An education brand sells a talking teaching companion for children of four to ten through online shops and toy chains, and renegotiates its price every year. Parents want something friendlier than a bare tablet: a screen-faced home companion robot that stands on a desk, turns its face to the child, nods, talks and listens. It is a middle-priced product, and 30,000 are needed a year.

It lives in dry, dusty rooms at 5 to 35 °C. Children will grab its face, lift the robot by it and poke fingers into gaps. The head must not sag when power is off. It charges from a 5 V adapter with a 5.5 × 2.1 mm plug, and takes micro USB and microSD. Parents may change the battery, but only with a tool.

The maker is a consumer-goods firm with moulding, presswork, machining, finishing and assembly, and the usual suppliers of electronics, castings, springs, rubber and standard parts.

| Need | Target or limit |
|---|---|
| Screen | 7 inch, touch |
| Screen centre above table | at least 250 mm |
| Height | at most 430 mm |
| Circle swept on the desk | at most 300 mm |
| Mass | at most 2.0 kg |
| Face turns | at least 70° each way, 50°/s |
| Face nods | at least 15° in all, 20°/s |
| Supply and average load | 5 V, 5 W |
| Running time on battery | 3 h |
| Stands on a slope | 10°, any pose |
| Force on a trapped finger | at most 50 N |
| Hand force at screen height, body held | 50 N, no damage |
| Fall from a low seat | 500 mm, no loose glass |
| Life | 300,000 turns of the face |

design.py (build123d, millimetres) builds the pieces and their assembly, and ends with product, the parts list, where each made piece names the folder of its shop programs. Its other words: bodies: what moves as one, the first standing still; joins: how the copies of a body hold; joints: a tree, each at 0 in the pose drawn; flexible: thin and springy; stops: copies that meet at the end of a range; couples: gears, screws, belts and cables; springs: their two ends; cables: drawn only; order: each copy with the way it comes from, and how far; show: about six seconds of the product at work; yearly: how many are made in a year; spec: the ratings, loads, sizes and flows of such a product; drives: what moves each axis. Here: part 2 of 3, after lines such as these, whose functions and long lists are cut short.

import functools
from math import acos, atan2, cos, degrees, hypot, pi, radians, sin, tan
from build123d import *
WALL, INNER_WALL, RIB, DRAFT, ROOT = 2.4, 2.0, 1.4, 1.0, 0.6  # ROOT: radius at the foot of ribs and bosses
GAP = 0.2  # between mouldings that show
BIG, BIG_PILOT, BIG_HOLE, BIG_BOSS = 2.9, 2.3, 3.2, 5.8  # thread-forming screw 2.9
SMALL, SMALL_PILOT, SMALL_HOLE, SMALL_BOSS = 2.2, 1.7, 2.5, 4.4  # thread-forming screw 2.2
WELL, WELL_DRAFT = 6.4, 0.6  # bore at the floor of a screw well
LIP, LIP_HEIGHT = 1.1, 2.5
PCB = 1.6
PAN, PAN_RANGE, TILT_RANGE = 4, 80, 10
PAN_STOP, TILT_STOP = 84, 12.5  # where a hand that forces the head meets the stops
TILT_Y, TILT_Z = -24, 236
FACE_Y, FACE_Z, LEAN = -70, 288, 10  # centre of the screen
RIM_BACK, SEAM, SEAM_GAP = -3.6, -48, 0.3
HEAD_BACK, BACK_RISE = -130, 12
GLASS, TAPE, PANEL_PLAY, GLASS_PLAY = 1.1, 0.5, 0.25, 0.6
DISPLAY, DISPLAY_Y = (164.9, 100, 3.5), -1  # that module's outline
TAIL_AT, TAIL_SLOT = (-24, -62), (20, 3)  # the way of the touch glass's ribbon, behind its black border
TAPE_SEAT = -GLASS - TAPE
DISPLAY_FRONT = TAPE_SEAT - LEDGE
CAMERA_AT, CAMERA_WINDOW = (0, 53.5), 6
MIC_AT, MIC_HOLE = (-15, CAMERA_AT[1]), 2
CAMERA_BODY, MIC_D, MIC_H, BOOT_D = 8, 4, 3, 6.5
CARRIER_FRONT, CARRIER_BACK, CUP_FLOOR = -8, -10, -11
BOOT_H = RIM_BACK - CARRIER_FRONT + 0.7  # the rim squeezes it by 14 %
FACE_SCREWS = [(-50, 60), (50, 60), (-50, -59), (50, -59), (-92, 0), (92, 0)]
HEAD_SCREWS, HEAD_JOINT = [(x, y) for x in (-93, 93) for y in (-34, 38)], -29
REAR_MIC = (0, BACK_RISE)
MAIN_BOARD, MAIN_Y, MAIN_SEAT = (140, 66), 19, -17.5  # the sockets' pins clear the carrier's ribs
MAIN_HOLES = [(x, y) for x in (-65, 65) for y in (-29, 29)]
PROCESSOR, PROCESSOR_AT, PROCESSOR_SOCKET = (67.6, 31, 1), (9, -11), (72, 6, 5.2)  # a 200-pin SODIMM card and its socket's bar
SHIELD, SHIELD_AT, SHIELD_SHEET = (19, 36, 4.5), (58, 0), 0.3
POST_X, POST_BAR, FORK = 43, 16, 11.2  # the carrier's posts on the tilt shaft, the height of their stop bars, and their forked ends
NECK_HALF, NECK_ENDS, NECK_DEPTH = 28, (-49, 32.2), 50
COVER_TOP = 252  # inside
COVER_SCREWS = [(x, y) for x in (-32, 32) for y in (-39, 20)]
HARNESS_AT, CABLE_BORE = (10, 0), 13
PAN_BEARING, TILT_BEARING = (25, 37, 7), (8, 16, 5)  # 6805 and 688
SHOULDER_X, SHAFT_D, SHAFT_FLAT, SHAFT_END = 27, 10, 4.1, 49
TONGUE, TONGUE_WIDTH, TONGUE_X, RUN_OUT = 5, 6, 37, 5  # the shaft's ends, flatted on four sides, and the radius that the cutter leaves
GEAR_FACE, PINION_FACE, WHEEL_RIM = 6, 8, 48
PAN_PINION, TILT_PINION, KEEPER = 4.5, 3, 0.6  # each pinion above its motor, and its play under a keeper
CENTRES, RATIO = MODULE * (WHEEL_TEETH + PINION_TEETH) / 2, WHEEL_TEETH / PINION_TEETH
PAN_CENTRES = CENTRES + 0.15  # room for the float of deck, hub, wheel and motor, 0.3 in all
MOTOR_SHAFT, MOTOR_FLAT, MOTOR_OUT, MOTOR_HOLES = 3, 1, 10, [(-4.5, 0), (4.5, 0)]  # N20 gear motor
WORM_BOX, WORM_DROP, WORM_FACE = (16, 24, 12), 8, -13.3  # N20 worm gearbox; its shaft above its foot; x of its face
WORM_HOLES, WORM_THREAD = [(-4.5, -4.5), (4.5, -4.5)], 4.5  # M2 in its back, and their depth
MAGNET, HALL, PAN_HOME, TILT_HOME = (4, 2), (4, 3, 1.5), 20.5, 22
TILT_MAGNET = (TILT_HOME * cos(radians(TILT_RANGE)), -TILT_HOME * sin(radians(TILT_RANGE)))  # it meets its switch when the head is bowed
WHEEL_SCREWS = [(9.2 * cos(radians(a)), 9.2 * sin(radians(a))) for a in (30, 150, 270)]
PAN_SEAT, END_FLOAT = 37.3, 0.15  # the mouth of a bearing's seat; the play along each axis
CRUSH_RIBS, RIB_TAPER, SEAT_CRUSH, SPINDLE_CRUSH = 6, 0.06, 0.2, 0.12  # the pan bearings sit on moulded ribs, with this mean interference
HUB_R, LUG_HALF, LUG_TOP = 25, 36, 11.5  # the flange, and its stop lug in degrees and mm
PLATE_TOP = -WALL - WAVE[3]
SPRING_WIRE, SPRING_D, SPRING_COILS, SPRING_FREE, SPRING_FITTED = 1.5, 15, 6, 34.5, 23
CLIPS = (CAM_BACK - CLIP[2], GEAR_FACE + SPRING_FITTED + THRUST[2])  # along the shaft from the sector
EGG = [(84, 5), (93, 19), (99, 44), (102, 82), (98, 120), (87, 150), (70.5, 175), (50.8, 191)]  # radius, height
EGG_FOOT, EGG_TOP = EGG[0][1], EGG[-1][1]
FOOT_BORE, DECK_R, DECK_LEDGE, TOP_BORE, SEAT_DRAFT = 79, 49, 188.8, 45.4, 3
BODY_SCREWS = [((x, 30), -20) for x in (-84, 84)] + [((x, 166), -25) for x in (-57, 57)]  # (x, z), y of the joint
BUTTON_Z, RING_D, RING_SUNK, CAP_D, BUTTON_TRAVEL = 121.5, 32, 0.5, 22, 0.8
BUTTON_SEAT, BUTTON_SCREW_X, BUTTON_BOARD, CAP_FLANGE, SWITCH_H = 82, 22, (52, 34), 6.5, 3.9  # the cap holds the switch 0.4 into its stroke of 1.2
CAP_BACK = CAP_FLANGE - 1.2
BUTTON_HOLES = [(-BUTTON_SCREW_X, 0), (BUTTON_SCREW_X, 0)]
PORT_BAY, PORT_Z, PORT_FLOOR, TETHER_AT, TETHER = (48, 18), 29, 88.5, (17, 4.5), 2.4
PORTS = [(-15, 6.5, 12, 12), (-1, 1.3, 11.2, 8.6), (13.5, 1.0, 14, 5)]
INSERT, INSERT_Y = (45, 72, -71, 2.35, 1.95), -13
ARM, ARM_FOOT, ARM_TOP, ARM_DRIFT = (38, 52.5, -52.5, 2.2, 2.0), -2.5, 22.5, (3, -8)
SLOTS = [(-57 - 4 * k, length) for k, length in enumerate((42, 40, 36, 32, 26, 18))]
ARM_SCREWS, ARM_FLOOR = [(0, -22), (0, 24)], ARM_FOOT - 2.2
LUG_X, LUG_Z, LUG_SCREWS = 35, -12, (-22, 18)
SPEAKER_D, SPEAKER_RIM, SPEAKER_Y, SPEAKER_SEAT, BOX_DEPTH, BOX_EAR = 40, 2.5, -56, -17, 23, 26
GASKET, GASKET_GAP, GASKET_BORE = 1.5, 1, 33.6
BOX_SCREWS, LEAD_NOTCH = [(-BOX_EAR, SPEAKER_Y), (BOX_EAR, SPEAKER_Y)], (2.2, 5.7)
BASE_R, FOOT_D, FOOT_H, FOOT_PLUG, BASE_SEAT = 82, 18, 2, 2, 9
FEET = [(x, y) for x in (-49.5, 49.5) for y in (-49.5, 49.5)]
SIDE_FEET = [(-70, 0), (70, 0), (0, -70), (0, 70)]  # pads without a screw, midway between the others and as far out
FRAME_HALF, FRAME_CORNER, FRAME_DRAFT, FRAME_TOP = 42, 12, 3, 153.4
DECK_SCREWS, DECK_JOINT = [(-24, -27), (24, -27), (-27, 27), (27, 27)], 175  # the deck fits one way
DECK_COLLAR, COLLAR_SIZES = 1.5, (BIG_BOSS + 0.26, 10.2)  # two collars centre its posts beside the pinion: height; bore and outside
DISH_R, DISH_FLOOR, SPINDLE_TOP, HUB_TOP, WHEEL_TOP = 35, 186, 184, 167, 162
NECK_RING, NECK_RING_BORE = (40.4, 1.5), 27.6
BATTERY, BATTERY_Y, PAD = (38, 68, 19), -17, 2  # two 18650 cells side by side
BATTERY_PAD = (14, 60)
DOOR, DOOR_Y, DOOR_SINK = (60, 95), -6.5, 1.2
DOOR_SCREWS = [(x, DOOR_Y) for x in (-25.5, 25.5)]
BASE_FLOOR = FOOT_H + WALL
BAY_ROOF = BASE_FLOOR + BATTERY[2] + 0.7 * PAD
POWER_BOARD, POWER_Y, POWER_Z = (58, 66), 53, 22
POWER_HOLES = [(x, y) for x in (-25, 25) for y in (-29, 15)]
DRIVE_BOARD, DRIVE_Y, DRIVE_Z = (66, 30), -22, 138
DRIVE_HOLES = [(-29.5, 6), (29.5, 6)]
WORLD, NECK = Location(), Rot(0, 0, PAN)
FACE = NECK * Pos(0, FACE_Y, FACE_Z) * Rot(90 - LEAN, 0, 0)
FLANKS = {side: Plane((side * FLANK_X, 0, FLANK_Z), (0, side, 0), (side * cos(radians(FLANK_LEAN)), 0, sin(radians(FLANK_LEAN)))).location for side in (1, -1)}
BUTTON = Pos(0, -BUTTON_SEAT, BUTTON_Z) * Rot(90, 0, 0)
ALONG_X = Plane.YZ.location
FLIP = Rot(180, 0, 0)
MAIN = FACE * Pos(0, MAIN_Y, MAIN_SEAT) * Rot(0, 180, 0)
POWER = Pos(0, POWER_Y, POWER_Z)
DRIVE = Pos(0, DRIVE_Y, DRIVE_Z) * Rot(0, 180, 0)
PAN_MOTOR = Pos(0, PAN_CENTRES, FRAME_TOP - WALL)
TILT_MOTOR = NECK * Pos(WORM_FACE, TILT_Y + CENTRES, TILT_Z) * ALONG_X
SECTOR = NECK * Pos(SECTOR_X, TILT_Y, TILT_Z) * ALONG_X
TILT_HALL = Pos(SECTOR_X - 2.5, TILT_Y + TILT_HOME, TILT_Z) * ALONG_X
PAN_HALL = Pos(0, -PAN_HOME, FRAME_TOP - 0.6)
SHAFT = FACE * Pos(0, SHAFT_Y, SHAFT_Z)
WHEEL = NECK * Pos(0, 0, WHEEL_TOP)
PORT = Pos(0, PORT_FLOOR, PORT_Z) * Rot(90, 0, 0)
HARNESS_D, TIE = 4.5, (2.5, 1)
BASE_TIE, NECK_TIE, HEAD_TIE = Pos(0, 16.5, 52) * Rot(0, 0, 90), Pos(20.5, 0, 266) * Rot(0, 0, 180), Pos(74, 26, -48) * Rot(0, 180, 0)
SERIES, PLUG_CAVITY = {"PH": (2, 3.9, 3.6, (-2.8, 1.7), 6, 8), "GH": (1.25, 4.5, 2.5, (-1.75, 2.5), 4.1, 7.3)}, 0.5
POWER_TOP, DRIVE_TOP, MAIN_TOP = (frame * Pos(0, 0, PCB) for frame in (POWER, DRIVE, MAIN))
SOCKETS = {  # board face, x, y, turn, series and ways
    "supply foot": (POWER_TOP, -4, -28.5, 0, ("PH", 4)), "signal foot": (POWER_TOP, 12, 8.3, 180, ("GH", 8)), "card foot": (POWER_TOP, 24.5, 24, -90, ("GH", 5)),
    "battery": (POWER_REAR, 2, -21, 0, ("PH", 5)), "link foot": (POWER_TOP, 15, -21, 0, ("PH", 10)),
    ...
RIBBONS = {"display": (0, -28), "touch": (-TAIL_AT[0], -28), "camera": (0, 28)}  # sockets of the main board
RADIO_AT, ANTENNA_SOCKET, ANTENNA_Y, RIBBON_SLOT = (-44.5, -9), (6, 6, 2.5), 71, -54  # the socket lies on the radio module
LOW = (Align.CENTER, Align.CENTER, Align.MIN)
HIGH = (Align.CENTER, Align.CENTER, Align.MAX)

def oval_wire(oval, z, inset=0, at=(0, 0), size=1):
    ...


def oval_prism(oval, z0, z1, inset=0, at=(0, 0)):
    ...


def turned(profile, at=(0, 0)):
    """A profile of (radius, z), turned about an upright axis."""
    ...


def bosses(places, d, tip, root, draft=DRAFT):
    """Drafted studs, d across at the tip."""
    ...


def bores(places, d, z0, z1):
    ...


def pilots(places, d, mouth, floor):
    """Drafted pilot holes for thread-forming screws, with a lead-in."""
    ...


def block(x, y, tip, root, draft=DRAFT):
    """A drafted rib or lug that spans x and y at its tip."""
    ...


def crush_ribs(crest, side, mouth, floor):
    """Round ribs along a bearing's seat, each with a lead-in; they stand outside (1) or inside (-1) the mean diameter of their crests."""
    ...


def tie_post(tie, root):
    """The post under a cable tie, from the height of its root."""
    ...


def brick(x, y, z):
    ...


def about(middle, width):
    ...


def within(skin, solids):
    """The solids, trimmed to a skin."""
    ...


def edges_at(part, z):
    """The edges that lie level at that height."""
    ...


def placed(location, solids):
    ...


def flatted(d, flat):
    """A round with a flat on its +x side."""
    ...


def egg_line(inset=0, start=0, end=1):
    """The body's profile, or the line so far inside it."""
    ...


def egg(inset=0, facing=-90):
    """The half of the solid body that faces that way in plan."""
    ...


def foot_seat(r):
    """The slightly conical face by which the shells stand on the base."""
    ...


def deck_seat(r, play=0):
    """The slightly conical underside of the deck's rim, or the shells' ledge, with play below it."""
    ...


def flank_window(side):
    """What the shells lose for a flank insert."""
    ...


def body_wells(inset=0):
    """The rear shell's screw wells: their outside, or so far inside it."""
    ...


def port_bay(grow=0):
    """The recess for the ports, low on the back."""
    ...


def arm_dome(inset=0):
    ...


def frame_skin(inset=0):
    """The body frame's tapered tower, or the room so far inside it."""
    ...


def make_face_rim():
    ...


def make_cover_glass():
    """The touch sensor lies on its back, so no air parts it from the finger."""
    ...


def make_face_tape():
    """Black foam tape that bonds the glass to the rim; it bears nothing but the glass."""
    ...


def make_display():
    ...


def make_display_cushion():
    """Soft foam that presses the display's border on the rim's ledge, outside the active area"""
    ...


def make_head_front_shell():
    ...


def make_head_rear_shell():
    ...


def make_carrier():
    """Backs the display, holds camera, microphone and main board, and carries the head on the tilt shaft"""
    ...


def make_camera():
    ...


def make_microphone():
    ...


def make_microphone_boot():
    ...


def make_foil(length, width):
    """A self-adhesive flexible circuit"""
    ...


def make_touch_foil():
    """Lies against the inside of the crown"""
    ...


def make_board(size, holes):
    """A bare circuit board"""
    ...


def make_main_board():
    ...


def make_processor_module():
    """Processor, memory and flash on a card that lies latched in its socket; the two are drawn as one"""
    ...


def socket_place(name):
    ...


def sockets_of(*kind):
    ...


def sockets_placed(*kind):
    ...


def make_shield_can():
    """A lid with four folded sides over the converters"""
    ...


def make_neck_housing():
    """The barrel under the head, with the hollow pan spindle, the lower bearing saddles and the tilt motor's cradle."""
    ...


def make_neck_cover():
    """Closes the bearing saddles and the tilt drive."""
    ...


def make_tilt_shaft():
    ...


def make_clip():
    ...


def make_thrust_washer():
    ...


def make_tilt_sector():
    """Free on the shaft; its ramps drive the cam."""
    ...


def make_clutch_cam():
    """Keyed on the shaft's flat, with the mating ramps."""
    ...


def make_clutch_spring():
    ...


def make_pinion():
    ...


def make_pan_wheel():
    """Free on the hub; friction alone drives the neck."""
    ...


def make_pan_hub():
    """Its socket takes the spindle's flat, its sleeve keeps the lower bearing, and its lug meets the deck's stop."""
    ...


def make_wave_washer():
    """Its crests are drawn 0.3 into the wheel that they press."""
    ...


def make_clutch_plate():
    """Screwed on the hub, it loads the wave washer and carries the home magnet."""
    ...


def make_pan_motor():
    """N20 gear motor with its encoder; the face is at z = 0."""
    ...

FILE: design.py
def make_tilt_motor():
    """N20 worm gear motor with its encoder; the face is at z = 0 and the motor points to +y."""
    width, length, depth = WORM_BOX
    top = length - WORM_DROP
    with BuildPart() as motor:
        add(brick(about(0, width), (-WORM_DROP, top), (-depth, 0)))
        with BuildSketch(Plane.XZ.offset(-top)), Locations((0, -depth / 2)):
            Circle(6)
            Rectangle(12, 10, mode=Mode.INTERSECT)
        extrude(amount=-15)
        add(brick((-6, 6), (top + 15, top + 16.2), about(-depth / 2, 10)))
        with BuildSketch(Plane.XZ.offset(-top - 16.2)), Locations((0, -depth / 2)):
            Circle(4.5)
        extrude(amount=-3.8)
        add(bores([(0, 0)], MOTOR_SHAFT + 0.06, -6, 0) + bores(WORM_HOLES, 2, -depth, WORM_THREAD - depth), mode=Mode.SUBTRACT)
    return motor.part


def make_motor_shaft():
    with BuildPart() as shaft:
        Cylinder(MOTOR_SHAFT / 2, 6, align=HIGH)
        Cylinder(MOTOR_SHAFT / 2, 2, align=LOW)
        extrude(flatted(MOTOR_SHAFT, MOTOR_FLAT), amount=MOTOR_OUT)
    return shaft.part


def make_bearing_ring(size, outer):
    """A shielded ball bearing's inner ring, or its outer ring with balls and shields."""
    bore, outside, width = size
    ring = 0.16 * (outside - bore)
    a, b, c = bore / 2 + ring, outside / 2 - ring, outside / 2
    section = [(b, 0), (c, 0), (c, width), (b, width), (b, width - 0.3), (a + 0.04, width - 0.3), (a + 0.04, 0.3), (b, 0.3)]
    with BuildPart() as bearing:
        add(turned(section if outer else [(bore / 2, 0), (a, 0), (a, width), (bore / 2, width)]))
    return bearing.part


def make_magnet():
    with BuildPart() as magnet:
        Cylinder(MAGNET[0] / 2, MAGNET[1], align=LOW)
    return magnet.part


def make_home_switch():
    with BuildPart() as switch:
        Box(*HALL, align=LOW)
    return switch.part


# ================================================================ chassis
def make_shoulder_deck():
    """The dished top of the body, with the ribbed seats of both pan bearings and the pan stop."""
    width = PAN_BEARING[2]
    seat, top, bottom, recess, under = PAN_SEAT / 2, SPINDLE_TOP, HUB_TOP, NECK_RING[0] / 2 + 0.4, DISH_FLOOR - WALL
    dish = [(recess, top), (recess, DISH_FLOOR), (DISH_R, DISH_FLOOR), (DECK_R - 2.5, EGG_TOP), (DECK_R, EGG_TOP), deck_seat(DECK_R), deck_seat(TOP_BORE - GAP),
            (TOP_BORE - GAP, DECK_LEDGE - 1.4), (DISH_R + 0.6, under), (recess + 2, under), (seat + 2.7, top - 2.4)]
    bore = [(0.5, 0), (0, 0.6), (-0.07, width), (-1.65, width)]  # lead-in, seat and shoulder: more radius, depth
    housing = [(seat + WALL, bottom), *[(seat + more, bottom + depth) for more, depth in bore], (seat - 1.85, (top + bottom) / 2),
               *[(seat + more, top - depth) for more, depth in bore[::-1]]]
    with BuildPart() as deck:
        with BuildSketch(Plane.XZ):
            section = Polygon(*dish, *housing, align=None)
            fillet(section.vertices().filter_by(lambda corner: (corner.X, corner.Y) in (dish[2], dish[8], dish[10])), 2 * ROOT)
        revolve(axis=Axis.Z)
        for mouth, way in ((bottom, 1), (top, -1)):
            add(crush_ribs(PAN_BEARING[1] - SEAT_CRUSH, 1, mouth + 0.7 * way, mouth + width * way))
        with BuildSketch(Plane.XY.offset(bottom + 0.3)):  # the stop: a cell on the back of the housing
            ends = [(side * 40 * sin(radians(PAN_STOP + LUG_HALF)), -40 * cos(radians(PAN_STOP + LUG_HALF))) for side in (1, -1)]
            Circle(HUB_R + 2.8)
            Polygon((0, 0), ends[0], (0, 60), ends[1], align=None, mode=Mode.INTERSECT)
            with BuildSketch(mode=Mode.SUBTRACT):
                Circle(HUB_R + 0.8)
                Polygon(*[(x, y + WALL) for x, y in ((0, 0), ends[0], (0, 60), ends[1])], align=None, mode=Mode.INTERSECT)
                Circle(seat + 1.8)
        extrude(amount=under - bottom, taper=-0.6)
        add([block((seat + 2, hypot(x, y) - 2), about(0, RIB), DECK_JOINT + DECK_COLLAR + 0.5, under + 0.3).rotate(Axis.Z, degrees(atan2(y, x))) for x, y in DECK_SCREWS])
        add(block(about(0, RIB), (HUB_R + 2, PAN_CENTRES + 1.5), FRAME_TOP - WALL + PAN_PINION + PINION_FACE + KEEPER, under + 0.3, 0.6))  # keeps the pinion on its shaft
        under_dish = turned([(0, 0), (DECK_R, 0), (DECK_R, EGG_TOP - 0.2), (DISH_R, DISH_FLOOR - 1.2), (0, DISH_FLOOR - 1.2)])
        add(within(under_dish, bosses(DECK_SCREWS, BIG_BOSS, DECK_JOINT, EGG_TOP)))
        add(pilots(DECK_SCREWS, BIG_PILOT, DECK_JOINT, DISH_FLOOR - 1.4), mode=Mode.SUBTRACT)
    return deck.part


def make_neck_ring():
    """Stretched over the neck's collar, it keeps dust from the bearings."""
    with BuildPart() as ring:
        Cylinder(NECK_RING[0] / 2, NECK_RING[1], align=LOW)
        Hole(NECK_RING_BORE / 2)
    return ring.part


def frame_arches():
    """The openings between the frame's legs."""
    def arch(plane, half, top, both):
        with BuildPart() as opening:
            with BuildSketch(plane) as outline:
                lean = (top - BASE_SEAT) * tan(radians(FRAME_DRAFT))
                Polygon((-half, BASE_SEAT - 1), (half, BASE_SEAT - 1), (half - lean, top), (lean - half, top), align=None)
                fillet(outline.vertices().group_by(Axis.Y)[-1], 10)
            extrude(amount=60, both=both)
        return opening.part.solid()
    return [arch(Plane.YZ, 24, 118, True), arch(Plane.XZ, 24, 118, False), arch(Plane.XZ, 33, 62, False).mirror(Plane.XZ)]


def deck_cups(inset=0):
    """The hollow posts on which the deck stands: their outside, or so far inside it."""
    return bosses(DECK_SCREWS, WELL + 2 * (INNER_WALL - inset), DECK_JOINT - inset * WALL / INNER_WALL, FRAME_TOP - WALL)


def make_body_frame():
    """A tower from the base to the deck, which carries the pan motor and the drive board."""
    under = FRAME_TOP - WALL
    board = [(x, y + DRIVE_Y) for x, y in DRIVE_HOLES]
    with BuildPart() as frame:
        add(frame_skin())
        with BuildSketch(Plane.XY.offset(BASE_SEAT)):
            for x, y in FEET:
                SlotCenterToCenter(2 * hypot(x, y), 13, rotation=45 if x * y > 0 else -45)
        extrude(amount=WALL)
        add(bosses(FEET, BIG_BOSS, BASE_SEAT + 10, BASE_SEAT + WALL) + deck_cups())
        fillet(edges_at(frame, FRAME_TOP).filter_by(lambda edge: edge.is_closed), ROOT)
        add([frame_skin(WALL), *frame_arches(), *deck_cups(INNER_WALL), *bores(DECK_SCREWS, BIG_HOLE, DECK_JOINT, DECK_JOINT - WALL)], mode=Mode.SUBTRACT)
        add(bosses(DECK_SCREWS[2:], COLLAR_SIZES[1], DECK_JOINT + DECK_COLLAR, DECK_JOINT))
        add(pilots(DECK_SCREWS[2:], COLLAR_SIZES[0], DECK_JOINT + DECK_COLLAR, DECK_JOINT) + pilots(FEET, BIG_PILOT, BASE_SEAT, BASE_SEAT + 8.4), mode=Mode.SUBTRACT)
        add(bosses(board, SMALL_BOSS, DRIVE_Z, under))
        add(pilots(board, SMALL_PILOT, DRIVE_Z, DRIVE_Z + 10), mode=Mode.SUBTRACT)
        with BuildSketch(Plane.XY.offset(under)):
            Circle(9)
            with Locations((7, -PAN_HOME)):
                SlotOverall(7, 3)  # the home switch's lead
            with Locations((0, PAN_CENTRES)):
                Circle(2.05)
                with Locations(*MOTOR_HOLES):
                    Circle(0.9)
        extrude(amount=WALL, mode=Mode.SUBTRACT)
        with Locations(PAN_HALL):
            Box(HALL[0] + 0.2, HALL[1] + 0.2, 1, align=LOW, mode=Mode.SUBTRACT)
    return frame.part


def battery_bay(grow=0):
    """The room for the battery, open below, or its wall so far outside it."""
    return block(about(0, BATTERY[0] + 1 + 2 * grow), about(BATTERY_Y, BATTERY[1] + 1 + 2 * grow), BAY_ROOF + grow, BASE_FLOOR)


def door_recess(grow=0):
    with BuildPart() as recess:
        with BuildSketch(Plane.XY.offset(FOOT_H)), Locations((0, DOOR_Y)):
            RectangleRounded(*[size + 2 * (GAP + grow) for size in DOOR], 4 + GAP + grow)
        extrude(amount=WALL + grow)
    return recess.part.solid()


def lead_slot():
    """The battery's lead leaves the bay here for its plug."""
    return block((-4, 4), about(BATTERY_Y + BATTERY[1] / 2 + 2, 6), 12, BASE_FLOOR)


def make_base_plate():
    spigot, step = FOOT_BORE - GAP, BASE_FLOOR + INNER_WALL
    board = [(x, y + POWER_Y) for x, y in POWER_HOLES]
    with BuildPart() as base:
        with BuildSketch(Plane.XZ):
            Polygon((0, FOOT_H), (BASE_R - 1, FOOT_H), (BASE_R, FOOT_H + 1), foot_seat(BASE_R), foot_seat(spigot), (spigot, EGG_FOOT + 2), (spigot - 0.6, EGG_FOOT + 2.8),
                    (spigot - 1.8, EGG_FOOT + 2.8), (spigot - 2, BASE_FLOOR), (0, BASE_FLOOR), align=None)
        revolve(axis=Axis.Z)
        add([block(about(0, 5.6), (s * (spigot - 1), s * (FOOT_BORE + 1.3)), EGG_FOOT + 2, BASE_FLOOR, 0) for s in (1, -1)])  # keys of the shells
        add([*bosses(FEET, WELL + 2 * INNER_WALL, BASE_SEAT, BASE_FLOOR), door_recess(INNER_WALL), *bosses(board, SMALL_BOSS, POWER_Z, BASE_FLOOR)])
        fillet(edges_at(base, BASE_FLOOR).filter_by(lambda edge: (edge @ 0.5).length < spigot - 6), ROOT)
        add([battery_bay(INNER_WALL), *bosses(DOOR_SCREWS, SMALL_BOSS, BASE_FLOOR + 8, step), *tie_post(BASE_TIE, BAY_ROOF + INNER_WALL)])
        add(bosses(SIDE_FEET, WELL + 2 * INNER_WALL, step, BASE_FLOOR))  # roofs over the side pads' pockets
        add([door_recess(), battery_bay(), lead_slot()], mode=Mode.SUBTRACT)
        with BuildSketch(Plane.XY.offset(BASE_FLOOR)), Locations((0, socket_place("battery").position.Y - 2)):  # two fingers reach the battery's plug
            RectangleRounded(36, 18, 3)
        extrude(amount=INNER_WALL, mode=Mode.SUBTRACT)
        add(bosses(FEET, WELL, BASE_SEAT - WALL, FOOT_H) + bores(FEET, BIG_HOLE, FOOT_H, BASE_SEAT), mode=Mode.SUBTRACT)
        add(bosses(SIDE_FEET, WELL, BASE_FLOOR, FOOT_H), mode=Mode.SUBTRACT)
        add(pilots(DOOR_SCREWS, SMALL_PILOT, BASE_FLOOR, BASE_FLOOR + 6.4) + pilots(board, SMALL_PILOT, POWER_Z, POWER_Z - 8), mode=Mode.SUBTRACT)
    return base.part


def make_foot_pad():
    """Self-adhesive"""
    with BuildPart() as pad:
        Cylinder(FOOT_D / 2, FOOT_H, align=LOW)
        fillet(pad.edges().sort_by(Axis.Z)[0], 0.8)
        add(bosses([(0, 0)], WELL - GAP, FOOT_H + FOOT_PLUG, FOOT_H))  # locates it in a screw's well or a pocket
    return pad.part


def make_battery():
    width, length, height = BATTERY
    with BuildPart() as pack:
        with BuildSketch(Plane.XZ), Locations((0, height / 2)):
            RectangleRounded(width, height, height / 2 - 1.5)
        extrude(amount=length / 2, both=True)
    return pack.part


def make_battery_door():
    with BuildPart() as door:
        with BuildSketch(), Locations((0, DOOR_Y)):
            RectangleRounded(*DOOR, 4)
        extrude(amount=WALL)
        add(bores(DOOR_SCREWS, SMALL_HOLE, 0, WALL) + bores(DOOR_SCREWS, SMALL_BOSS + 0.4, 0, DOOR_SINK), mode=Mode.SUBTRACT)
    return door.part


def make_cable_tie():
    """Drawn tight round a post at its origin and the harness beside it."""
    width, thickness = TIE
    with BuildPart() as tie:
        with BuildSketch(), Locations((HARNESS_D / 2, 0)):
            SlotCenterToCenter(HARNESS_D, HARNESS_D + 2 * thickness)
            SlotCenterToCenter(HARNESS_D, HARNESS_D, mode=Mode.SUBTRACT)
        extrude(amount=width / 2, both=True)
        add(brick((0, HARNESS_D), (HARNESS_D / 2 + 0.5, HARNESS_D / 2 + 4), about(0, width + 2)))
    return tie.part


def make_battery_pad():
    with BuildPart() as pad:
        with BuildSketch():
            RectangleRounded(*BATTERY_PAD, 2)
        extrude(amount=PAD)
    return pad.part


def make_power_board():
    return make_board(POWER_BOARD, POWER_HOLES)


def make_drive_board():
    return make_board(DRIVE_BOARD, DRIVE_HOLES)


# ================================================================ body
def seam_band(outer, inner, start, end, angle):
    """A strip of the lower seam, between two depths in the wall, on both sides"""
    a, b = egg_line(outer, start, end), egg_line(inner, start, end)
    face = Face(Wire([a, Edge.make_line(a @ 1, b @ 1), b, Edge.make_line(b @ 0, a @ 0)]))
    strip = Solid.revolve(face, angle, Axis.Z)
    return [strip, strip.mirror(Plane.YZ)]


def body_half(way):
    """Half of the egg's wall, toward -y or +y, with its foot flange, its ledge for the deck and the flanks' windows."""
    outer, inner = egg_line(), egg_line(WALL, 0.02, 0.975)
    with BuildPart() as half:
        with BuildSketch(Plane.XZ):
            with BuildLine():
                add([edge.rotate(Axis.X, -90) for edge in (outer, inner)])
                flat = lambda point: (point.X, point.Z)
                Polyline(EGG[-1], (DECK_R + GAP, EGG_TOP), deck_seat(DECK_R + GAP, SEAM_GAP), deck_seat(TOP_BORE, SEAM_GAP), (TOP_BORE, DECK_LEDGE - 2.3), flat(inner @ 1))
                Polyline(EGG[0], foot_seat(FOOT_BORE), (FOOT_BORE, EGG_FOOT + 2), flat(inner @ 0))
            make_face()
        revolve(axis=Axis.Z if way > 0 else -Axis.Z, revolution_arc=180)
        add([flank_window(1), flank_window(-1)], mode=Mode.SUBTRACT)
        add(brick(about(0, 6), (way * (FOOT_BORE - 2), way * (FOOT_BORE + 1.5)), (EGG_FOOT - 1, EGG_FOOT + 3)), mode=Mode.SUBTRACT)
    return half.part


def lug_places():
    """x and z of the screws that hold the flanks."""
    return [(p.X, p.Z) for flank in FLANKS.values() for y in LUG_SCREWS for p in [(flank * Pos(0, y, LUG_Z)).position]]


def make_body_front_shell():
    button = [(x, BUTTON_Z) for x in (-BUTTON_SCREW_X, BUTTON_SCREW_X)]
    front = Plane.XZ.location
    posts = [(at, BIG_BOSS, BIG_PILOT, -y, 20) for at, y in BODY_SCREWS] + [(at, BIG_BOSS, BIG_PILOT, LUG_X, 19) for at in lug_places()]
    posts += [(at, SMALL_BOSS, SMALL_PILOT, BUTTON_SEAT + INNER_WALL, 8) for at in button]
    with BuildPart() as shell:
        add(body_half(-1))
        add(seam_band(WALL - LIP, WALL - 0.05, 0.025, 0.19, 1.5))
        for at, d, pilot, tip, depth in posts:
            add(within(egg(WALL / 2), placed(front, bosses([at], d, tip, 110, 0.6))))
            add(placed(front, pilots([at], pilot, tip, tip + depth)), mode=Mode.SUBTRACT)
        add(placed(BUTTON, bores([(0, 0)], RING_D + GAP, 0, 30)), mode=Mode.SUBTRACT)
    return shell.part


def make_body_rear_shell():
    with BuildPart() as shell:
        add(body_half(1))
        add(seam_band(WALL - LIP - GAP, WALL + 0.3, 0.022, 0.195, 1.7), mode=Mode.SUBTRACT)
        add(within(egg(WALL / 2, 90), [*body_wells(), port_bay(INNER_WALL)]))
        add([well.split(Plane.XZ, Keep.TOP) for well in body_wells()])
        add(within(egg(WALL / 2, 90), placed(Plane.XZ.location, bosses(lug_places(), BIG_BOSS, 4 - LUG_X, -110, 0.6))))  # pegs that back the flanks
        add(placed(Plane.XZ.location, pilots(lug_places(), BIG_PILOT, 4 - LUG_X, -LUG_X - 19)), mode=Mode.SUBTRACT)
        add([*body_wells(INNER_WALL), port_bay()], mode=Mode.SUBTRACT)
        for at, y in BODY_SCREWS:
            add(placed(Plane.XZ.location, bores([at], BIG_HOLE, -y, -y - WALL)), mode=Mode.SUBTRACT)
        with BuildSketch(Plane.XZ.offset(-PORT_FLOOR)):
            for x, rise, width, height in PORTS:
                with Locations((x, POWER_Z + PCB + rise)):
                    RectangleRounded(width, height, 1)
            with Locations((TETHER_AT[0], PORT_Z + TETHER_AT[1])):
                Circle(TETHER / 2 - 0.03)  # grips the port plug's stem
        extrude(amount=INNER_WALL, mode=Mode.SUBTRACT)
    return shell.part


@functools.cache
def port_skin(inset=0):
    """The body's skin as the port plug sees it."""
    return egg(inset, 90).moved(PORT.inverse())


def make_port_plug():
    """Flush with the back, a tight fit in the bay, and captive on a barbed stem"""
    with BuildPart() as plug:
        with BuildSketch():
            RectangleRounded(PORT_BAY[0] + 0.6, PORT_BAY[1] + 0.6, 3.3)
        extrude(amount=-12)
        add(port_skin(), mode=Mode.INTERSECT)
        add(within(port_skin(-1.2), [block((-7, 7), (-6, -4), -12, -4)]))  # for a nail
        add(within(port_skin(1.5), [block(about(0, PORT_BAY[0] - 4), about(0, PORT_BAY[1] - 4), -12, 0)]), mode=Mode.SUBTRACT)
        add(within(port_skin(0.8), bores([TETHER_AT], TETHER, -12, 0)))
        add(turned([(0, 0), (TETHER / 2, 0), (TETHER / 2, 12), (TETHER / 2 + 0.6, 12.4), (0.8, 15), (0, 15)], TETHER_AT))
    return plug.part


@functools.cache
def chest(inset=0):
    """The body's skin as the button sees it."""
    return egg(inset).moved(BUTTON.inverse())


def cap_keyway():
    return brick(about(0, 2.4), (-CAP_D / 2 - 2, 0), (0, CAP_FLANGE + 2.5))


def make_button_ring():
    """A light guide round the cap, a little below the chest."""
    bore = CAP_D / 2 + GAP
    with BuildPart() as ring:
        add(bosses([(0, 0)], RING_D, 0, 25, -0.6))
        add(chest(RING_SUNK), mode=Mode.INTERSECT)
        add(within(chest(INNER_WALL + RING_SUNK), [turned([(bore + 1.2, 0), (RING_D / 2 - 1.4, 0), (RING_D / 2 - 1.7, 25), (bore + 1.5, 25)])]), mode=Mode.SUBTRACT)
        add([turned([(0, 0), (bore + 1.6, 0), (bore + 1.6, CAP_FLANGE), (bore, CAP_FLANGE), (bore + 0.25, 25), (0, 25)])], mode=Mode.SUBTRACT)
        add(cap_keyway(), mode=Mode.SUBTRACT)
        with BuildSketch():
            SlotCenterToCenter(2 * BUTTON_SCREW_X, 7)
            Circle(RING_D / 2 - 1, mode=Mode.SUBTRACT)
            with Locations((-BUTTON_SCREW_X, 0), (BUTTON_SCREW_X, 0)):
                Circle(SMALL_HOLE / 2, mode=Mode.SUBTRACT)
        extrude(amount=INNER_WALL)
    return ring.part


def make_button_cap():
    with BuildPart() as cap:
        add(bosses([(0, 0)], CAP_D, CAP_FLANGE, 25, -0.6))
        add(chest(), mode=Mode.INTERSECT)
        add(bores([(0, 0)], CAP_D + 2.6, CAP_BACK, CAP_FLANGE))
        add(brick(about(0, 2), (-CAP_D / 2 - 1.2, 0), (CAP_FLANGE, CAP_FLANGE + 2)))
        add(within(chest(INNER_WALL), bosses([(0, 0)], CAP_D - 3, CAP_BACK, 25, -0.6)), mode=Mode.SUBTRACT)
        add(within(chest(1), bosses([(0, 0)], 2.4, SWITCH_H, 25)))  # presses the switch
    return cap.part


def make_button_board():
    return make_board(BUTTON_BOARD, BUTTON_HOLES)


def make_switch_body():
    with BuildPart() as switch:
        Box(6.2, 6.2, 2.8, align=LOW)
        add(bores([(0, 0)], 3.1, 2 - BUTTON_TRAVEL, 2.8), mode=Mode.SUBTRACT)
    return switch.part


def make_switch_plunger():
    with BuildPart() as plunger:
        add(bores([(0, 0)], 3, 2, SWITCH_H))
    return plunger.part


# ================================================================ flanks: the right one is drawn, the left one is its mirror image
@functools.cache
def flank_skin(inset=0):
    return egg(inset, 180).moved(FLANKS[-1].inverse())


@functools.cache
def make_right_insert():
    """The dark oval in the flank: it seats the arm, and its slots let the speaker's sound out."""
    speaker = SPEAKER_D / 2
    with BuildPart() as insert:
        add(oval_prism(INSERT, -24, 30, GAP, (0, INSERT_Y)))
        add(flank_skin(), mode=Mode.INTERSECT)
        add(flank_skin(WALL), mode=Mode.SUBTRACT)
        with BuildSketch(Plane.XY.offset(-20)):
            for y, length in SLOTS:
                with Locations((0, y)):
                    SlotOverall(length, 2)
        extrude(amount=30, mode=Mode.SUBTRACT)
        pad = Solid.make_loft([oval_wire(ARM, ARM_FLOOR, -2), oval_wire(ARM, 8, -2.4)], ruled=True)
        seat = turned([(speaker - 1.8, SPEAKER_SEAT), (speaker, SPEAKER_SEAT), (speaker + 0.4, 5), (speaker - 2.2, 5)], (0, SPEAKER_Y))
        lugs = [block(about(s * (LUG_X - WALL / 2), WALL - 0.1), (LUG_SCREWS[0] - 7, LUG_SCREWS[1] + 7), LUG_Z - 5, 5, 0.6) for s in (1, -1)]
        gussets = [block((s * (LUG_X - 12), s * (LUG_X - 1)), about(y, 1.2), LUG_Z - 3, ARM_FLOOR + 1, 0.6) for y in (-12, 8) for s in (1, -1)]
        add(within(flank_skin(WALL / 2), [pad, seat, *lugs, *bosses(BOX_SCREWS, SMALL_BOSS, SPEAKER_SEAT, 5)]) + gussets)
        add(Solid.make_loft([oval_wire(ARM, ARM_FOOT, -GAP), oval_wire(ARM, 12, -GAP - 0.3)], ruled=True), mode=Mode.SUBTRACT)
        for s, width in ((1, BIG_HOLE), (-1, BIG_BOSS + 0.6)):  # for the front shell's screws and the rear shell's pegs
            with BuildSketch(Plane.YZ.offset(s * (LUG_X + 1))), Locations(*[(y, LUG_Z - 4) for y in LUG_SCREWS]):
                SlotCenterToCenter(8, width, rotation=90)
            extrude(amount=-s * (WALL + 2), mode=Mode.SUBTRACT)
        add(bores(ARM_SCREWS, BIG_HOLE, ARM_FLOOR, ARM_FOOT) + within(flank_skin(WALL), pilots(BOX_SCREWS, SMALL_PILOT, SPEAKER_SEAT, 5)), mode=Mode.SUBTRACT)
    return insert.part


def make_left_insert():
    with BuildPart() as insert:
        add(make_right_insert().mirror(Plane.YZ))
    return insert.part


@functools.cache
def make_right_arm():
    with BuildPart() as arm:
        add(arm_dome())
        add(arm_dome(WALL), mode=Mode.SUBTRACT)
        add(within(arm_dome(WALL / 2), bosses(ARM_SCREWS, BIG_BOSS, ARM_FOOT, ARM_TOP, 0.6)))
        add(within(arm_dome(WALL), pilots(ARM_SCREWS, BIG_PILOT, ARM_FOOT, ARM_TOP)), mode=Mode.SUBTRACT)
    return arm.part


def make_left_arm():
    with BuildPart() as arm:
        add(make_right_arm().mirror(Plane.YZ))
    return arm.part


def make_speaker():
    r = SPEAKER_D / 2
    with BuildPart() as speaker:
        add(turned([(0, -3), (5, -4.5), (r - 2.5, -0.8), (r - 2.5, 0), (r, 0), (r, -SPEAKER_RIM), (r - 2, -SPEAKER_RIM), (11, -10), (11, -17), (0, -17)]))
    return speaker.part


def make_speaker_gasket():
    with BuildPart() as gasket:
        Cylinder(SPEAKER_D / 2, GASKET, align=LOW)
        Hole(GASKET_BORE / 2)
    return gasket.part


def speaker_room(grow=0):
    r, step = SPEAKER_D / 2, -SPEAKER_RIM - GASKET_GAP
    return turned([(0, 0), (r + 0.3 + grow, 0), (r + GAP + grow, step), (r - 1.2 + grow, step), (r - 1.6 + grow, INNER_WALL - BOX_DEPTH - grow), (0, INNER_WALL - BOX_DEPTH - grow)])


def lead_notch():
    """Open to the box's rim, so that the speaker's lead is laid in with its plug on; the two wires fill it behind the speaker's rim."""
    return block(about(0, LEAD_NOTCH[0]), (SPEAKER_D / 2 - 3, SPEAKER_D / 2 + 3), -LEAD_NOTCH[1], 0)


def make_speaker_box():
    """Closes the speaker's back and clamps its rim on the insert"""
    r = SPEAKER_D / 2
    ears = [(x, 0) for x, _ in BOX_SCREWS]
    with BuildPart() as box:
        add(turned([(0, 0), (r + 1.9, 0), (r + 1.8, -SPEAKER_RIM - 2.6), (r + 0.8, -SPEAKER_RIM - 3.4), (r + 0.4, 1.5 - BOX_DEPTH), (r - 1.1, -BOX_DEPTH), (0, -BOX_DEPTH)]))
        with BuildSketch():
            SlotCenterToCenter(2 * BOX_EAR, 6.5)
        extrude(amount=-INNER_WALL)
        add([speaker_room(), lead_notch(), *bores(ears, SMALL_HOLE, 0, -INNER_WALL)], mode=Mode.SUBTRACT)
    return box.part


def make_screw(d, length, head, height, point):
    """A pan head screw with a cross recess; the head bears on z = 0."""
    tip = [(0, -length), (0.1 * d, -length), (d / 2, 0.8 * d - length)] if point else [(0, -length), (d / 2, -length)]
    with BuildPart() as screw:
        add(turned([*tip, (d / 2, 0), (head / 2, 0), (head / 2, 0.58 * height), (0.33 * head, height), (0, height)]))
        with Locations((0, 0, height)):
            Box(0.5 * head, 0.1 * head, height / 2, align=HIGH, mode=Mode.SUBTRACT)
            Box(0.1 * head, 0.5 * head, height / 2, align=HIGH, mode=Mode.SUBTRACT)
    return screw.part


def at_each(frame, places, z, turn=Location()):
    return [frame * Pos(x, y, z) * turn for x, y in places]


if __name__ == "__main__":
    big_screw, long_screw = make_screw(BIG, 9.5, 5.5, 2.4, True), make_screw(BIG, 13, 5.5, 2.4, True)
    small_screw, button_screw = make_screw(SMALL, 6.5, 4.2, 1.8, True), make_screw(SMALL, 9.5, 4.2, 1.8, True)
    wheel_screw, motor_screw = make_screw(SMALL, 13, 4.2, 1.8, True), make_screw(1.6, 4, 3.2, 1.3, False)
    worm_screw = make_screw(2, 6, 4, 1.6, False)
    clip, cable_tie, gasket = make_clip(), make_cable_tie(), make_speaker_gasket()
    pan_rings, tilt_rings = ([make_bearing_ring(size, outer) for outer in (False, True)] for size in (PAN_BEARING, TILT_BEARING))
    pinion, motor_shaft, magnet, home_switch = make_pinion(), make_motor_shaft(), make_magnet(), make_home_switch()
    speaker, speaker_box, foot_pad, microphone, boot = make_speaker(), make_speaker_box(), make_foot_pad(), make_microphone(), make_microphone_boot()
    pan_seats = [Pos(0, 0, SPINDLE_TOP - PAN_BEARING[2]), Pos(0, 0, HUB_TOP)]
    tilt_seats = [NECK * Pos(x, TILT_Y, TILT_Z) * ALONG_X for x in (-SHOULDER_X - TILT_BEARING[2], SHOULDER_X)]
    pan_shaft, tilt_shaft = PAN_MOTOR * Rot(0, 0, -90 - RATIO * PAN), TILT_MOTOR
    mic_seats = [FACE * Pos(*MIC_AT, CARRIER_FRONT), FACE * Pos(*REAR_MIC, HEAD_BACK + WALL + BOOT_H) * FLIP]
    speaker_seats = [FLANKS[side] * Pos(0, SPEAKER_Y, SPEAKER_SEAT) for side in (-1, 1)]
    from_behind = Rot(-90, 0, 0)

    assembly = Compound(children=[
        WORLD * make_base_plate(),  # Base plate-1
        *[Pos(x, y, 0) * foot_pad for x, y in FEET + SIDE_FEET],  # Foot pad
        Pos(0, BATTERY_Y, BASE_FLOOR) * make_battery(),  # Battery-1
        Pos(0, BATTERY_Y, BAY_ROOF - PAD) * make_battery_pad(),  # Battery pad-1
        Pos(0, 0, FOOT_H) * make_battery_door(),  # Battery door-1
        *[place * small_screw for place in at_each(WORLD, DOOR_SCREWS, FOOT_H + DOOR_SINK, FLIP)],  # Door screw
        *[place * cable_tie for place in (BASE_TIE, NECK * NECK_TIE, FACE * HEAD_TIE)],  # Cable tie
        POWER * make_power_board(),  # Power board-1
        *[place * small_screw for place in at_each(POWER, POWER_HOLES, PCB)],  # Power board screw
        WORLD * make_body_frame(),  # Body frame-1
        *[place * big_screw for place in at_each(WORLD, FEET, BASE_SEAT - WALL, FLIP)],  # Base screw
        DRIVE * make_drive_board(),  # Drive board-1
        *[place * small_screw for place in at_each(DRIVE, DRIVE_HOLES, PCB)],  # Drive board screw
        PAN_MOTOR * make_pan_motor(),  # Pan motor-1
        pan_shaft * motor_shaft,  # Pan motor shaft-1
        *[place * motor_screw for place in at_each(PAN_MOTOR, MOTOR_HOLES, WALL)],  # Motor screw
        pan_shaft * Pos(0, 0, PAN_PINION) * pinion,  # Pinion-1
        PAN_HALL * home_switch,  # Home switch-1
        WORLD * make_shoulder_deck(),  # Shoulder deck-1
        *[place * big_screw for place in at_each(WORLD, DECK_SCREWS, DECK_JOINT - WALL, FLIP)],  # Deck screw
        *[seat * pan_rings[0] for seat in pan_seats],  # Pan bearing inner ring
        *[seat * pan_rings[1] for seat in pan_seats],  # Pan bearing outer ring
        WHEEL * make_pan_hub(),  # Pan hub-1

        WHEEL * make_pan_wheel(),  # Pan wheel-1
        WHEEL * Pos(0, 0, PLATE_TOP) * make_wave_washer(),  # Wave washer-1
        WHEEL * Pos(0, 0, PLATE_TOP) * make_clutch_plate(),  # Clutch plate-1
        WHEEL * Pos(0, -PAN_HOME, PLATE_TOP - INNER_WALL) * magnet,  # Magnet-1
        *[place * wheel_screw for place in at_each(WHEEL, WHEEL_SCREWS, PLATE_TOP - INNER_WALL, FLIP)],  # Wheel screw
        NECK * make_neck_housing(),  # Neck housing-1
        Pos(0, 0, DISH_FLOOR - NECK_RING[1]) * make_neck_ring(),  # Neck ring-1
        NECK * make_neck_cover(),  # Neck cover-1
        *[place * big_screw for place in at_each(NECK, COVER_SCREWS, TILT_Z + WALL)],  # Cover screw
        NECK * TILT_HALL * home_switch,  # Home switch-2
        TILT_MOTOR * make_tilt_motor(),  # Tilt motor-1
        tilt_shaft * motor_shaft,  # Tilt motor shaft-1
        *[place * worm_screw for place in at_each(TILT_MOTOR, WORM_HOLES, 0.08 - NECK_HALF - WORM_FACE, FLIP)],  # Tilt motor screw
        tilt_shaft * Pos(0, 0, TILT_PINION) * pinion,  # Pinion-2
        *[seat * tilt_rings[0] for seat in tilt_seats],  # Tilt bearing inner ring
        *[seat * tilt_rings[1] for seat in tilt_seats],  # Tilt bearing outer ring
        SHAFT * make_tilt_shaft(),  # Tilt shaft-1
        SECTOR * make_tilt_sector(),  # Tilt sector-1
        SECTOR * Pos(*TILT_MAGNET, 0) * magnet,  # Magnet-2
        SECTOR * make_clutch_cam(),  # Clutch cam-1
        SECTOR * Pos(0, 0, GEAR_FACE) * make_clutch_spring(),  # Clutch spring-1
        SECTOR * Pos(0, 0, GEAR_FACE + SPRING_FITTED) * make_thrust_washer(),  # Thrust washer-1
        *[SECTOR * Pos(0, 0, z) * Rot(0, 0, 180 - LEAN) * clip for z in CLIPS],  # Clutch clip
        *[SHAFT * Pos(x, 0, -TONGUE / 2) * FLIP * long_screw for x in (-POST_X, POST_X)],  # Shaft screw
        FACE * make_carrier(),  # Carrier-1
        FACE * make_face_rim(),  # Face rim-1
        FACE * Pos(0, 0, TAPE_SEAT) * make_face_tape(),  # Face tape-1
        FACE * make_cover_glass(),  # Cover glass-1
        FACE * Pos(0, DISPLAY_Y, DISPLAY_FRONT) * make_display(),  # Display-1
        FACE * Pos(0, DISPLAY_Y, CARRIER_FRONT) * make_display_cushion(),  # Display cushion-1
        FACE * make_head_front_shell(),  # Head front shell-1
        *[place * big_screw for place in at_each(FACE, FACE_SCREWS, CUP_FLOOR - INNER_WALL, FLIP)],  # Face screw
        FACE * Pos(*CAMERA_AT, CARRIER_FRONT) * make_camera(),  # Camera-1
        *[seat * microphone for seat in mic_seats],  # Microphone
        *[seat * boot for seat in mic_seats],  # Microphone boot
        FACE * Pos(0, ANTENNA_Y, RIM_BACK - WALL) * make_foil(36, 6),  # Antenna-1
        FACE * make_touch_foil(),  # Touch foil-1
        MAIN * make_main_board(),  # Main board-1
        MAIN * Pos(*PROCESSOR_AT, PCB) * make_processor_module(),  # Processor module-1
        MAIN * Pos(*SHIELD_AT, PCB) * make_shield_can(),  # Shield can-1
        *[place * small_screw for place in at_each(MAIN, MAIN_HOLES, PCB)],  # Main board screw
        FACE * make_head_rear_shell(),  # Head rear shell-1
        *[place * big_screw for place in at_each(FACE, HEAD_SCREWS, HEAD_JOINT - WALL, FLIP)],  # Head screw
        WORLD * make_body_front_shell(),  # Body front shell-1
        BUTTON * make_button_ring(),  # Button ring-1
        BUTTON * make_button_cap(),  # Button cap-1
        BUTTON * Pos(0, 0, -PCB) * make_button_board(),  # Button board-1
        BUTTON * make_switch_body(),  # Power switch-1
        BUTTON * make_switch_plunger(),  # Power switch plunger-1
        *[place * button_screw for place in at_each(BUTTON, BUTTON_HOLES, -PCB, FLIP)],  # Button screw
        FLANKS[-1] * make_right_insert(),  # Right insert-1
        FLANKS[1] * make_left_insert(),  # Left insert-1
        FLANKS[-1] * make_right_arm(),  # Right arm-1
        FLANKS[1] * make_left_arm(),  # Left arm-1
        *[place * big_screw for side in (-1, 1) for place in at_each(FLANKS[side], ARM_SCREWS, ARM_FLOOR, FLIP)],  # Arm screw
        *[seat * Pos(0, 0, -GASKET_GAP) * gasket for seat in speaker_seats],  # Speaker gasket
        *[seat * Pos(0, 0, -GASKET_GAP) * speaker for seat in speaker_seats],  # Speaker
        *[seat * speaker_box for seat in speaker_seats],  # Speaker box
        *[place * small_screw for side in (-1, 1) for place in at_each(FLANKS[side], BOX_SCREWS, SPEAKER_SEAT - INNER_WALL, FLIP)],  # Speaker screw
        *[Pos(x, WALL - LUG_X, z) * from_behind * big_screw for x, z in lug_places()],  # Flank screw
        WORLD * make_body_rear_shell(),  # Body rear shell-1
        *[Pos(x, y + WALL, z) * from_behind * big_screw for (x, z), y in BODY_SCREWS],  # Body screw
        PORT * make_port_plug(),  # Port plug-1
        *sockets_placed("PH", 2),  # Socket two-way
        *sockets_placed("PH", 3),  # Socket three-way
        *sockets_placed("PH", 4),  # Socket four-way
        *sockets_placed("PH", 5),  # Socket five-way
        *sockets_placed("PH", 6),  # Socket six-way
        *sockets_placed("PH", 10),  # Socket ten-way
        *sockets_placed("GH", 5),  # Fine socket five-way
        *sockets_placed("GH", 6),  # Fine socket six-way
        *sockets_placed("GH", 8),  # Fine socket eight-way
    ])


# ================================================================ product
def spot(frame, x=0, y=0, z=0):
    return [round(v, 2) for v in (frame * Pos(x, y, z)).position]


def way(frame, x=0, y=0, z=1):
    return [round(v, 5) for v in (frame * Pos(x, y, z)).position - frame.position]


def copies(name, count):
    return [f"{name}-{k + 1}" for k in range(count)]


SOCKET_NAMES = {("PH", 2): "Socket two-way", ("PH", 3): "Socket three-way", ("PH", 4): "Socket four-way", ("PH", 5): "Socket five-way", ("PH", 6): "Socket six-way",
                ("PH", 10): "Socket ten-way", ("GH", 5): "Fine socket five-way", ("GH", 6): "Fine socket six-way", ("GH", 8): "Fine socket eight-way"}
SOCKET_AMPS = {"PH": 2, "GH": 1}


def sockets_on(face):
    return [f"{SOCKET_NAMES[kind]}-{sockets_of(*kind).index(name) + 1}" for name, (board, *_, kind) in SOCKETS.items() if board is face]


def made(name, material, finish, **more):
    return {name: {"folder": name.lower().replace(" ", "_"), "material": material, "finish": finish, **more}}


def put(names, direction=None, travel=30):
    return {"put": [names] if isinstance(names, str) else names, **({"from": direction, "travel": travel} if direction else {})}


WHITE, DARK, BLACK = "#f2f4f5 plastic", "#30363d plastic", "black plastic"
UP, DOWN, FRONT, BACK, LEFT = [0, 0, 1], [0, 0, -1], [0, -1, 0], [0, 1, 0], [1, 0, 0]
OUT_OF_FACE, BEHIND_FACE, NECK_LEFT, NECK_RIGHT = way(FACE), way(FACE, z=-1), way(NECK, 1, 0, 0), way(NECK, -1, 0, 0)
ONTO_CLIP = way(SECTOR * Rot(0, 0, -LEAN), 1, 0, 0)
PAN_MOTOR_NAME = "N20 DC gear motor 5 V 298:1 0.05 N m 40 rpm with Hall encoder"
TILT_MOTOR_NAME = "N20 DC worm gear motor 5 V 0.12 N m 16 rpm with Hall encoder"
SWITCH_NAME = "long-stroke tact switch 6.2 x 6.2 x 4.3, 1.2 mm travel, 3 N, 50 mA"
MESH = 0.9  # efficiency of one pair of moulded gears


def flank_steps(side, name, k):
    out, inward = way(FLANKS[side]), way(FLANKS[side], z=-1)
    return {"group": f"{name} flank", "steps": [
        put(f"{name} insert-1"), put(f"{name} arm-1", out), put([f"Arm screw-{2 * k - 1}", f"Arm screw-{2 * k}"], inward),
        put(f"Speaker gasket-{k}", inward), put(f"Speaker-{k}", inward), put(f"Speaker box-{k}", inward), put([f"Speaker screw-{2 * k - 1}", f"Speaker screw-{2 * k}"], inward)]}


def tied(k):
    return {"put": [f"Cable tie-{k}"], "in_place": "tied"}


def run(body, frame, *stations):
    """Points of a cable on one body, each given as a place and a heading in that frame."""
    return [(body, Vector(spot(frame, *place)), Vector(way(frame, *heading)).normalized(), None) for place, heading in stations]


def plug(body, socket, heading):
    """The point where a cable leaves a plug or enters it, with the step from pin to pin."""
    place, (pitch, *_, top) = socket_place(socket), SERIES[SOCKETS[socket][-1][0]]
    return [(body, Vector(spot(place, z=top - PLUG_CAVITY)), Vector(way(place, *heading)), Vector(way(place, pitch, 0, 0)))]


def leaves(body, socket):
    return plug(body, socket, UP)


def enters(body, socket):
    return plug(body, socket, DOWN)


def spindle(x, y):
    """Up through the frame's top and the hollow spindle; the loose length below takes the twist."""
    return run("body", WORLD, ((x, y, DRIVE_Z - 6), UP)) + run("neck", NECK, ((x, y, WHEEL_TOP - WALL), UP), ((x, y, DISH_FLOOR + 4), UP))


def through(body, tie):
    return run(body, tie, ((HARNESS_D, 0, 0), UP if body != "head" else DOWN))


def lead(d, colours, *parts):
    """One cable, or several wires that lie round one way and fan out to the pins of their plugs."""
    count, across = len(colours), Vector(1, 0.1, 0.2)
    ring = d / 2 / sin(pi / count) if count > 1 else 0
    wires = [{"d": d, "finish": f"{colour} rubber", "through": []} for colour in colours]
    for body, at, heading, pin in sum(parts, []):
        across = heading.cross(across).cross(heading).normalized()
        for k, wire in enumerate(wires):
            aside = pin * (k - (count - 1) / 2) if pin else across.rotate(Axis((0, 0, 0), heading), 360 * k / count) * ring
            wire["through"].append([body, [round(v, 2) for v in at + aside], [round(v, 4) for v in heading]])
    return wires


def harness(*parts):
    """Three sleeved leads that lie round one way, each with its own small plugs."""
    names, d = ("supply", "signal", "card"), 2.1
    wires = lead(d, ["black"] * len(names), *parts)
    for wire, name in zip(wires, names):
        foot, head = lead(d, ["black"], leaves("body", f"{name} foot"), enters("head", name))[0]["through"]
        wire["through"] = [foot, *wire["through"], head]
    return wires


def speaker_lead(side, *stations):
    seat, r, z = FLANKS[side] * Pos(0, SPEAKER_Y, SPEAKER_SEAT), SPEAKER_D / 2, LEAD_NOTCH[0] / 2 - LEAD_NOTCH[1]
    return run("body", seat, ((0, r - 3, z), BACK), ((0, r + 2.5, z), BACK), ((0, r + 8, -BOX_DEPTH + 3), DOWN)) + run("body", WORLD, *stations)


def ribbon(name, *stations):
    """From these stations through the carrier's slot to its socket."""
    x, y = -RIBBONS[name][0], MAIN_Y + RIBBONS[name][1]
    level = MAIN_SEAT - PCB - 0.5
    return run("head", FACE, *stations, ((x, RIBBON_SLOT, CARRIER_BACK), DOWN), ((x, RIBBON_SLOT, level + 4), DOWN), ((x, RIBBON_SLOT + 4, level), BACK), ((x, y, level), BACK))


PAIR, SIX, AMBER = ["red", "black"], ["red", "black", "yellow", "green", "blue", "white"], ["#c8801e"]
TEN = [*SIX, "orange", "brown", "grey", "purple"]

# Rails: VIN, 5 V 3 A from the adapter's jack through a 4 A fuse and a switch that opens when reversed or over 5.7 V; VBAT, 3.7 V 4 A from the pack, charged at 1 A;
#   VSYS, from whichever is there; +5V, 2.1 A from the power board's step-up converter, and from the adapter through a switch; +3V3 standby, 0.25 A on the drive board;
#   on the main board +3V3 and +1V8, 2 A each, a quiet 3.3 V for the sound, the backlight's 9.6 V 0.17 A, and the panel's AVDD 9.6 V, VGH 18 V, VGL -6 V and VCOM 3.2 V.
# Pan motor (limited to 0.5 A) and tilt motor (0.25 A) hang on the drive board's DRV8848, their encoders and shunts on its STM32, which backs off a held motor: one six-wire lead each.
# Pan and tilt home switches: inputs of the STM32, three-wire leads. Button and ring lamps: the STM32, four-wire lead; a long press stops driver, amplifiers and both sources of +5V.
# Speakers: the power board's two PAM8302A on VSYS, two-wire leads. The link joins power and drive board, and tells the STM32 the battery's voltage and the charger's state.
# The harness takes +5V (four wires), serial line, USB and sound with its own return (eight), and the card (five) to the main board.
# Display, touch glass and camera: ribbons to the main board
CABLES = [
    *lead(1.1, ["black", "black", "white", "red", "red"], run("body", WORLD, ((0, BATTERY_Y + BATTERY[1] / 2, 8), BACK), ((-1, 23, 7), BACK)), enters("body", "battery")),
    *lead(1, TEN, leaves("body", "link foot"), run("body", WORLD, ((20, 14, 78), (0.1, -0.7, 1))), enters("body", "link")),
    *lead(1, PAIR, speaker_lead(1, ((40, 8, 70), (-1, 0.8, -0.6)), ((26, 34, 52), (-0.3, 1, -1))), enters("body", "left speaker")),
    *lead(1, PAIR, speaker_lead(-1, ((-52, 15, 75), (0.1, 1, -0.2)), ((-48, 52, 66), (0.7, 0.7, -0.2)), ((8, 60, 54), (1, -0.2, -0.3))), enters("body", "right speaker")),
    *lead(0.9, SIX[:4], leaves("body", "chest"), run("body", WORLD, ((0, -59, 98), (0, 0.4, -1)), ((0, -46, 86), BACK), ((0, -32.5, 100), UP)), enters("body", "button")),
    *lead(0.8, SIX, run("body", PAN_MOTOR, ((3, -5, -24.6), FRONT), ((7, -19, -34), (0.3, -0.7, -1)), ((8, -33, -44), (-0.2, -1, 0))), enters("body", "pan motor")),
    *lead(0.7, SIX[:3], run("body", PAN_HALL, ((HALL[0] / 2, 0, 1.5), LEFT), ((8.4, 0, -3.4), (0.35, 0, -1)), ((17, -1, -10), (1, -0.2, 0)), ((29, -5, -10), (1, -0.3, 0)), ((36.5, -7, -18), DOWN),
                            ((27, -9.5, -37), (-1, -0.2, 0))), enters("body", "pan home")),
    *harness(through("body", BASE_TIE), run("body", WORLD, ((4, 12, 92), (0.05, -0.45, 1))), spindle(2.8, 1),
             run("neck", NECK, ((HARNESS_AT[0] + 4, HARNESS_AT[1], COVER_TOP), (0.25, 0, 1))), through("neck", NECK * NECK_TIE),
             run("head", FACE, ((42, 22, -75), (1, 0.4, 0.3))), through("head", FACE * HEAD_TIE)),
    *lead(0.8, SIX, leaves("body", "tilt motor"), run("body", WORLD, ((-22, -14, 110), DOWN), ((-13, -5.5, 97), (1, 1, 0)), ((-3.5, 2.8, 110), UP)), spindle(-2, 2.8),
          run("neck", NECK, ((4, 3, 232), (0.15, 0, 1)), ((5.5, 3, COVER_TOP + 1), UP)), run("neck", TILT_MOTOR, ((0, 31.6, 3), DOWN), ((0, 31.6, -1), DOWN))),
    *lead(0.7, SIX[:3], leaves("body", "tilt home"), run("body", WORLD, ((-10, -19, 106), (0.45, 1, 0))), spindle(-2, -3), run("neck", NECK * TILT_HALL, ((0, -12, 0.75), BACK), ((0, -HALL[1] / 2, 0.75), BACK))),
    *lead(0.3, AMBER, ribbon("display", ((0, DISPLAY_Y - DISPLAY[1] / 2, DISPLAY_FRONT - DISPLAY[2] + 0.2), (0, -1, -0.3)))),
    *lead(0.3, AMBER, ribbon("touch", ((*TAIL_AT, -GLASS), DOWN), ((*TAIL_AT, RIM_BACK - 1.5), DOWN), ((TAIL_AT[0], TAIL_AT[1] + 4, CARRIER_FRONT + 1), BACK))),
    *lead(0.3, AMBER, run("head", FACE * Pos(*CAMERA_AT, 0), ((0, CAMERA_BODY / 2, CARRIER_FRONT + 0.3), BACK), ((0, 9, -13), DOWN)),
          run("head", MAIN_TOP * Pos(*RIBBONS["camera"], 0), ((0, 8, 0.5), FRONT), ((0, 0, 0.5), FRONT))),
    *lead(0.6, PAIR, run("head", FACE * Pos(*MIC_AT, 0), ((0, 0, CARRIER_FRONT), DOWN), ((0, 0, -22), DOWN), ((15, -3, -36), (1, -0.2, 0))), enters("head", "front microphone")),
    *lead(0.6, PAIR, run("head", FACE, ((*REAR_MIC, HEAD_BACK + WALL + BOOT_H), UP), ((8, 50, -96), (0.3, 1, 0.8)), ((21, 56, -58), (0.2, -0.5, 1))), enters("head", "rear microphone")),
    *lead(1.1, ["black"], run("head", FACE, ((14, ANTENNA_Y, RIM_BACK - WALL - 0.2), DOWN), ((33, 60, -22), (0.5, -1, -0.2))), run("head", MAIN_TOP * Pos(*RADIO_AT), (ANTENNA_SOCKET, FRONT))),
    *lead(0.6, PAIR, run("head", FACE, ((0, 99, -33), FRONT), ((-26, 66, -44), (-1, -0.9, -0.1))), enters("head", "touch foil")),
]

product = {
    "name": "Host A8 companion robot",
    "yearly": 30000,
    "pieces": {
        **made("Head front shell", "ABS", WHITE), **made("Head rear shell", "ABS", WHITE), **made("Face rim", "ABS", "#39434f plastic"),
        **made("Face tape", "foam", "#15171a rubber"), **made("Display cushion", "foam", "black rubber"), **made("Carrier", "PC-ABS", BLACK),
        **made("Microphone boot", "silicone", "black rubber"), **made("Main board", "FR4", "#12407a plastic"), **made("Shield can", "nickel silver", "nickel silver"),
        **made("Neck housing", "PA6-GF30", "#d8dadc plastic"), **made("Neck cover", "PA6-GF30", "#d8dadc plastic"),
        **made("Tilt shaft", "free-cutting steel 11SMnPb30", "zinc steel"), **made("Tilt sector", "PA6", "#efece0 plastic"),
        **made("Clutch cam", "acetal (POM)", BLACK), **made("Clutch spring", "spring steel", "zinc steel"), **made("Pinion", "acetal (POM)", BLACK),
        **made("Pan wheel", "PBT-GF30", "#efece0 plastic"), **made("Pan hub", "acetal (POM)", BLACK), **made("Clutch plate", "PA6-GF30", "#d8dadc plastic"),
        **made("Neck ring", "silicone", "#e4e6e8 rubber"), **made("Shoulder deck", "ABS", WHITE), **made("Body frame", "ABS", BLACK), **made("Base plate", "ABS", "#1e2124 plastic"),
        **made("Foot pad", "TPU", "black rubber"), **made("Battery door", "ABS", "#1e2124 plastic"), **made("Battery pad", "foam", "black rubber"),
        **made("Power board", "FR4", "green plastic"), **made("Drive board", "FR4", "green plastic"), **made("Button board", "FR4", "green plastic"),
        **made("Body front shell", "ABS", WHITE), **made("Body rear shell", "ABS", WHITE), **made("Port plug", "silicone", "#e4e6e8 rubber"),
        **made("Button ring", "PC", "#a3b8c8 plastic"), **made("Button cap", "PC", "#161c28 plastic"),
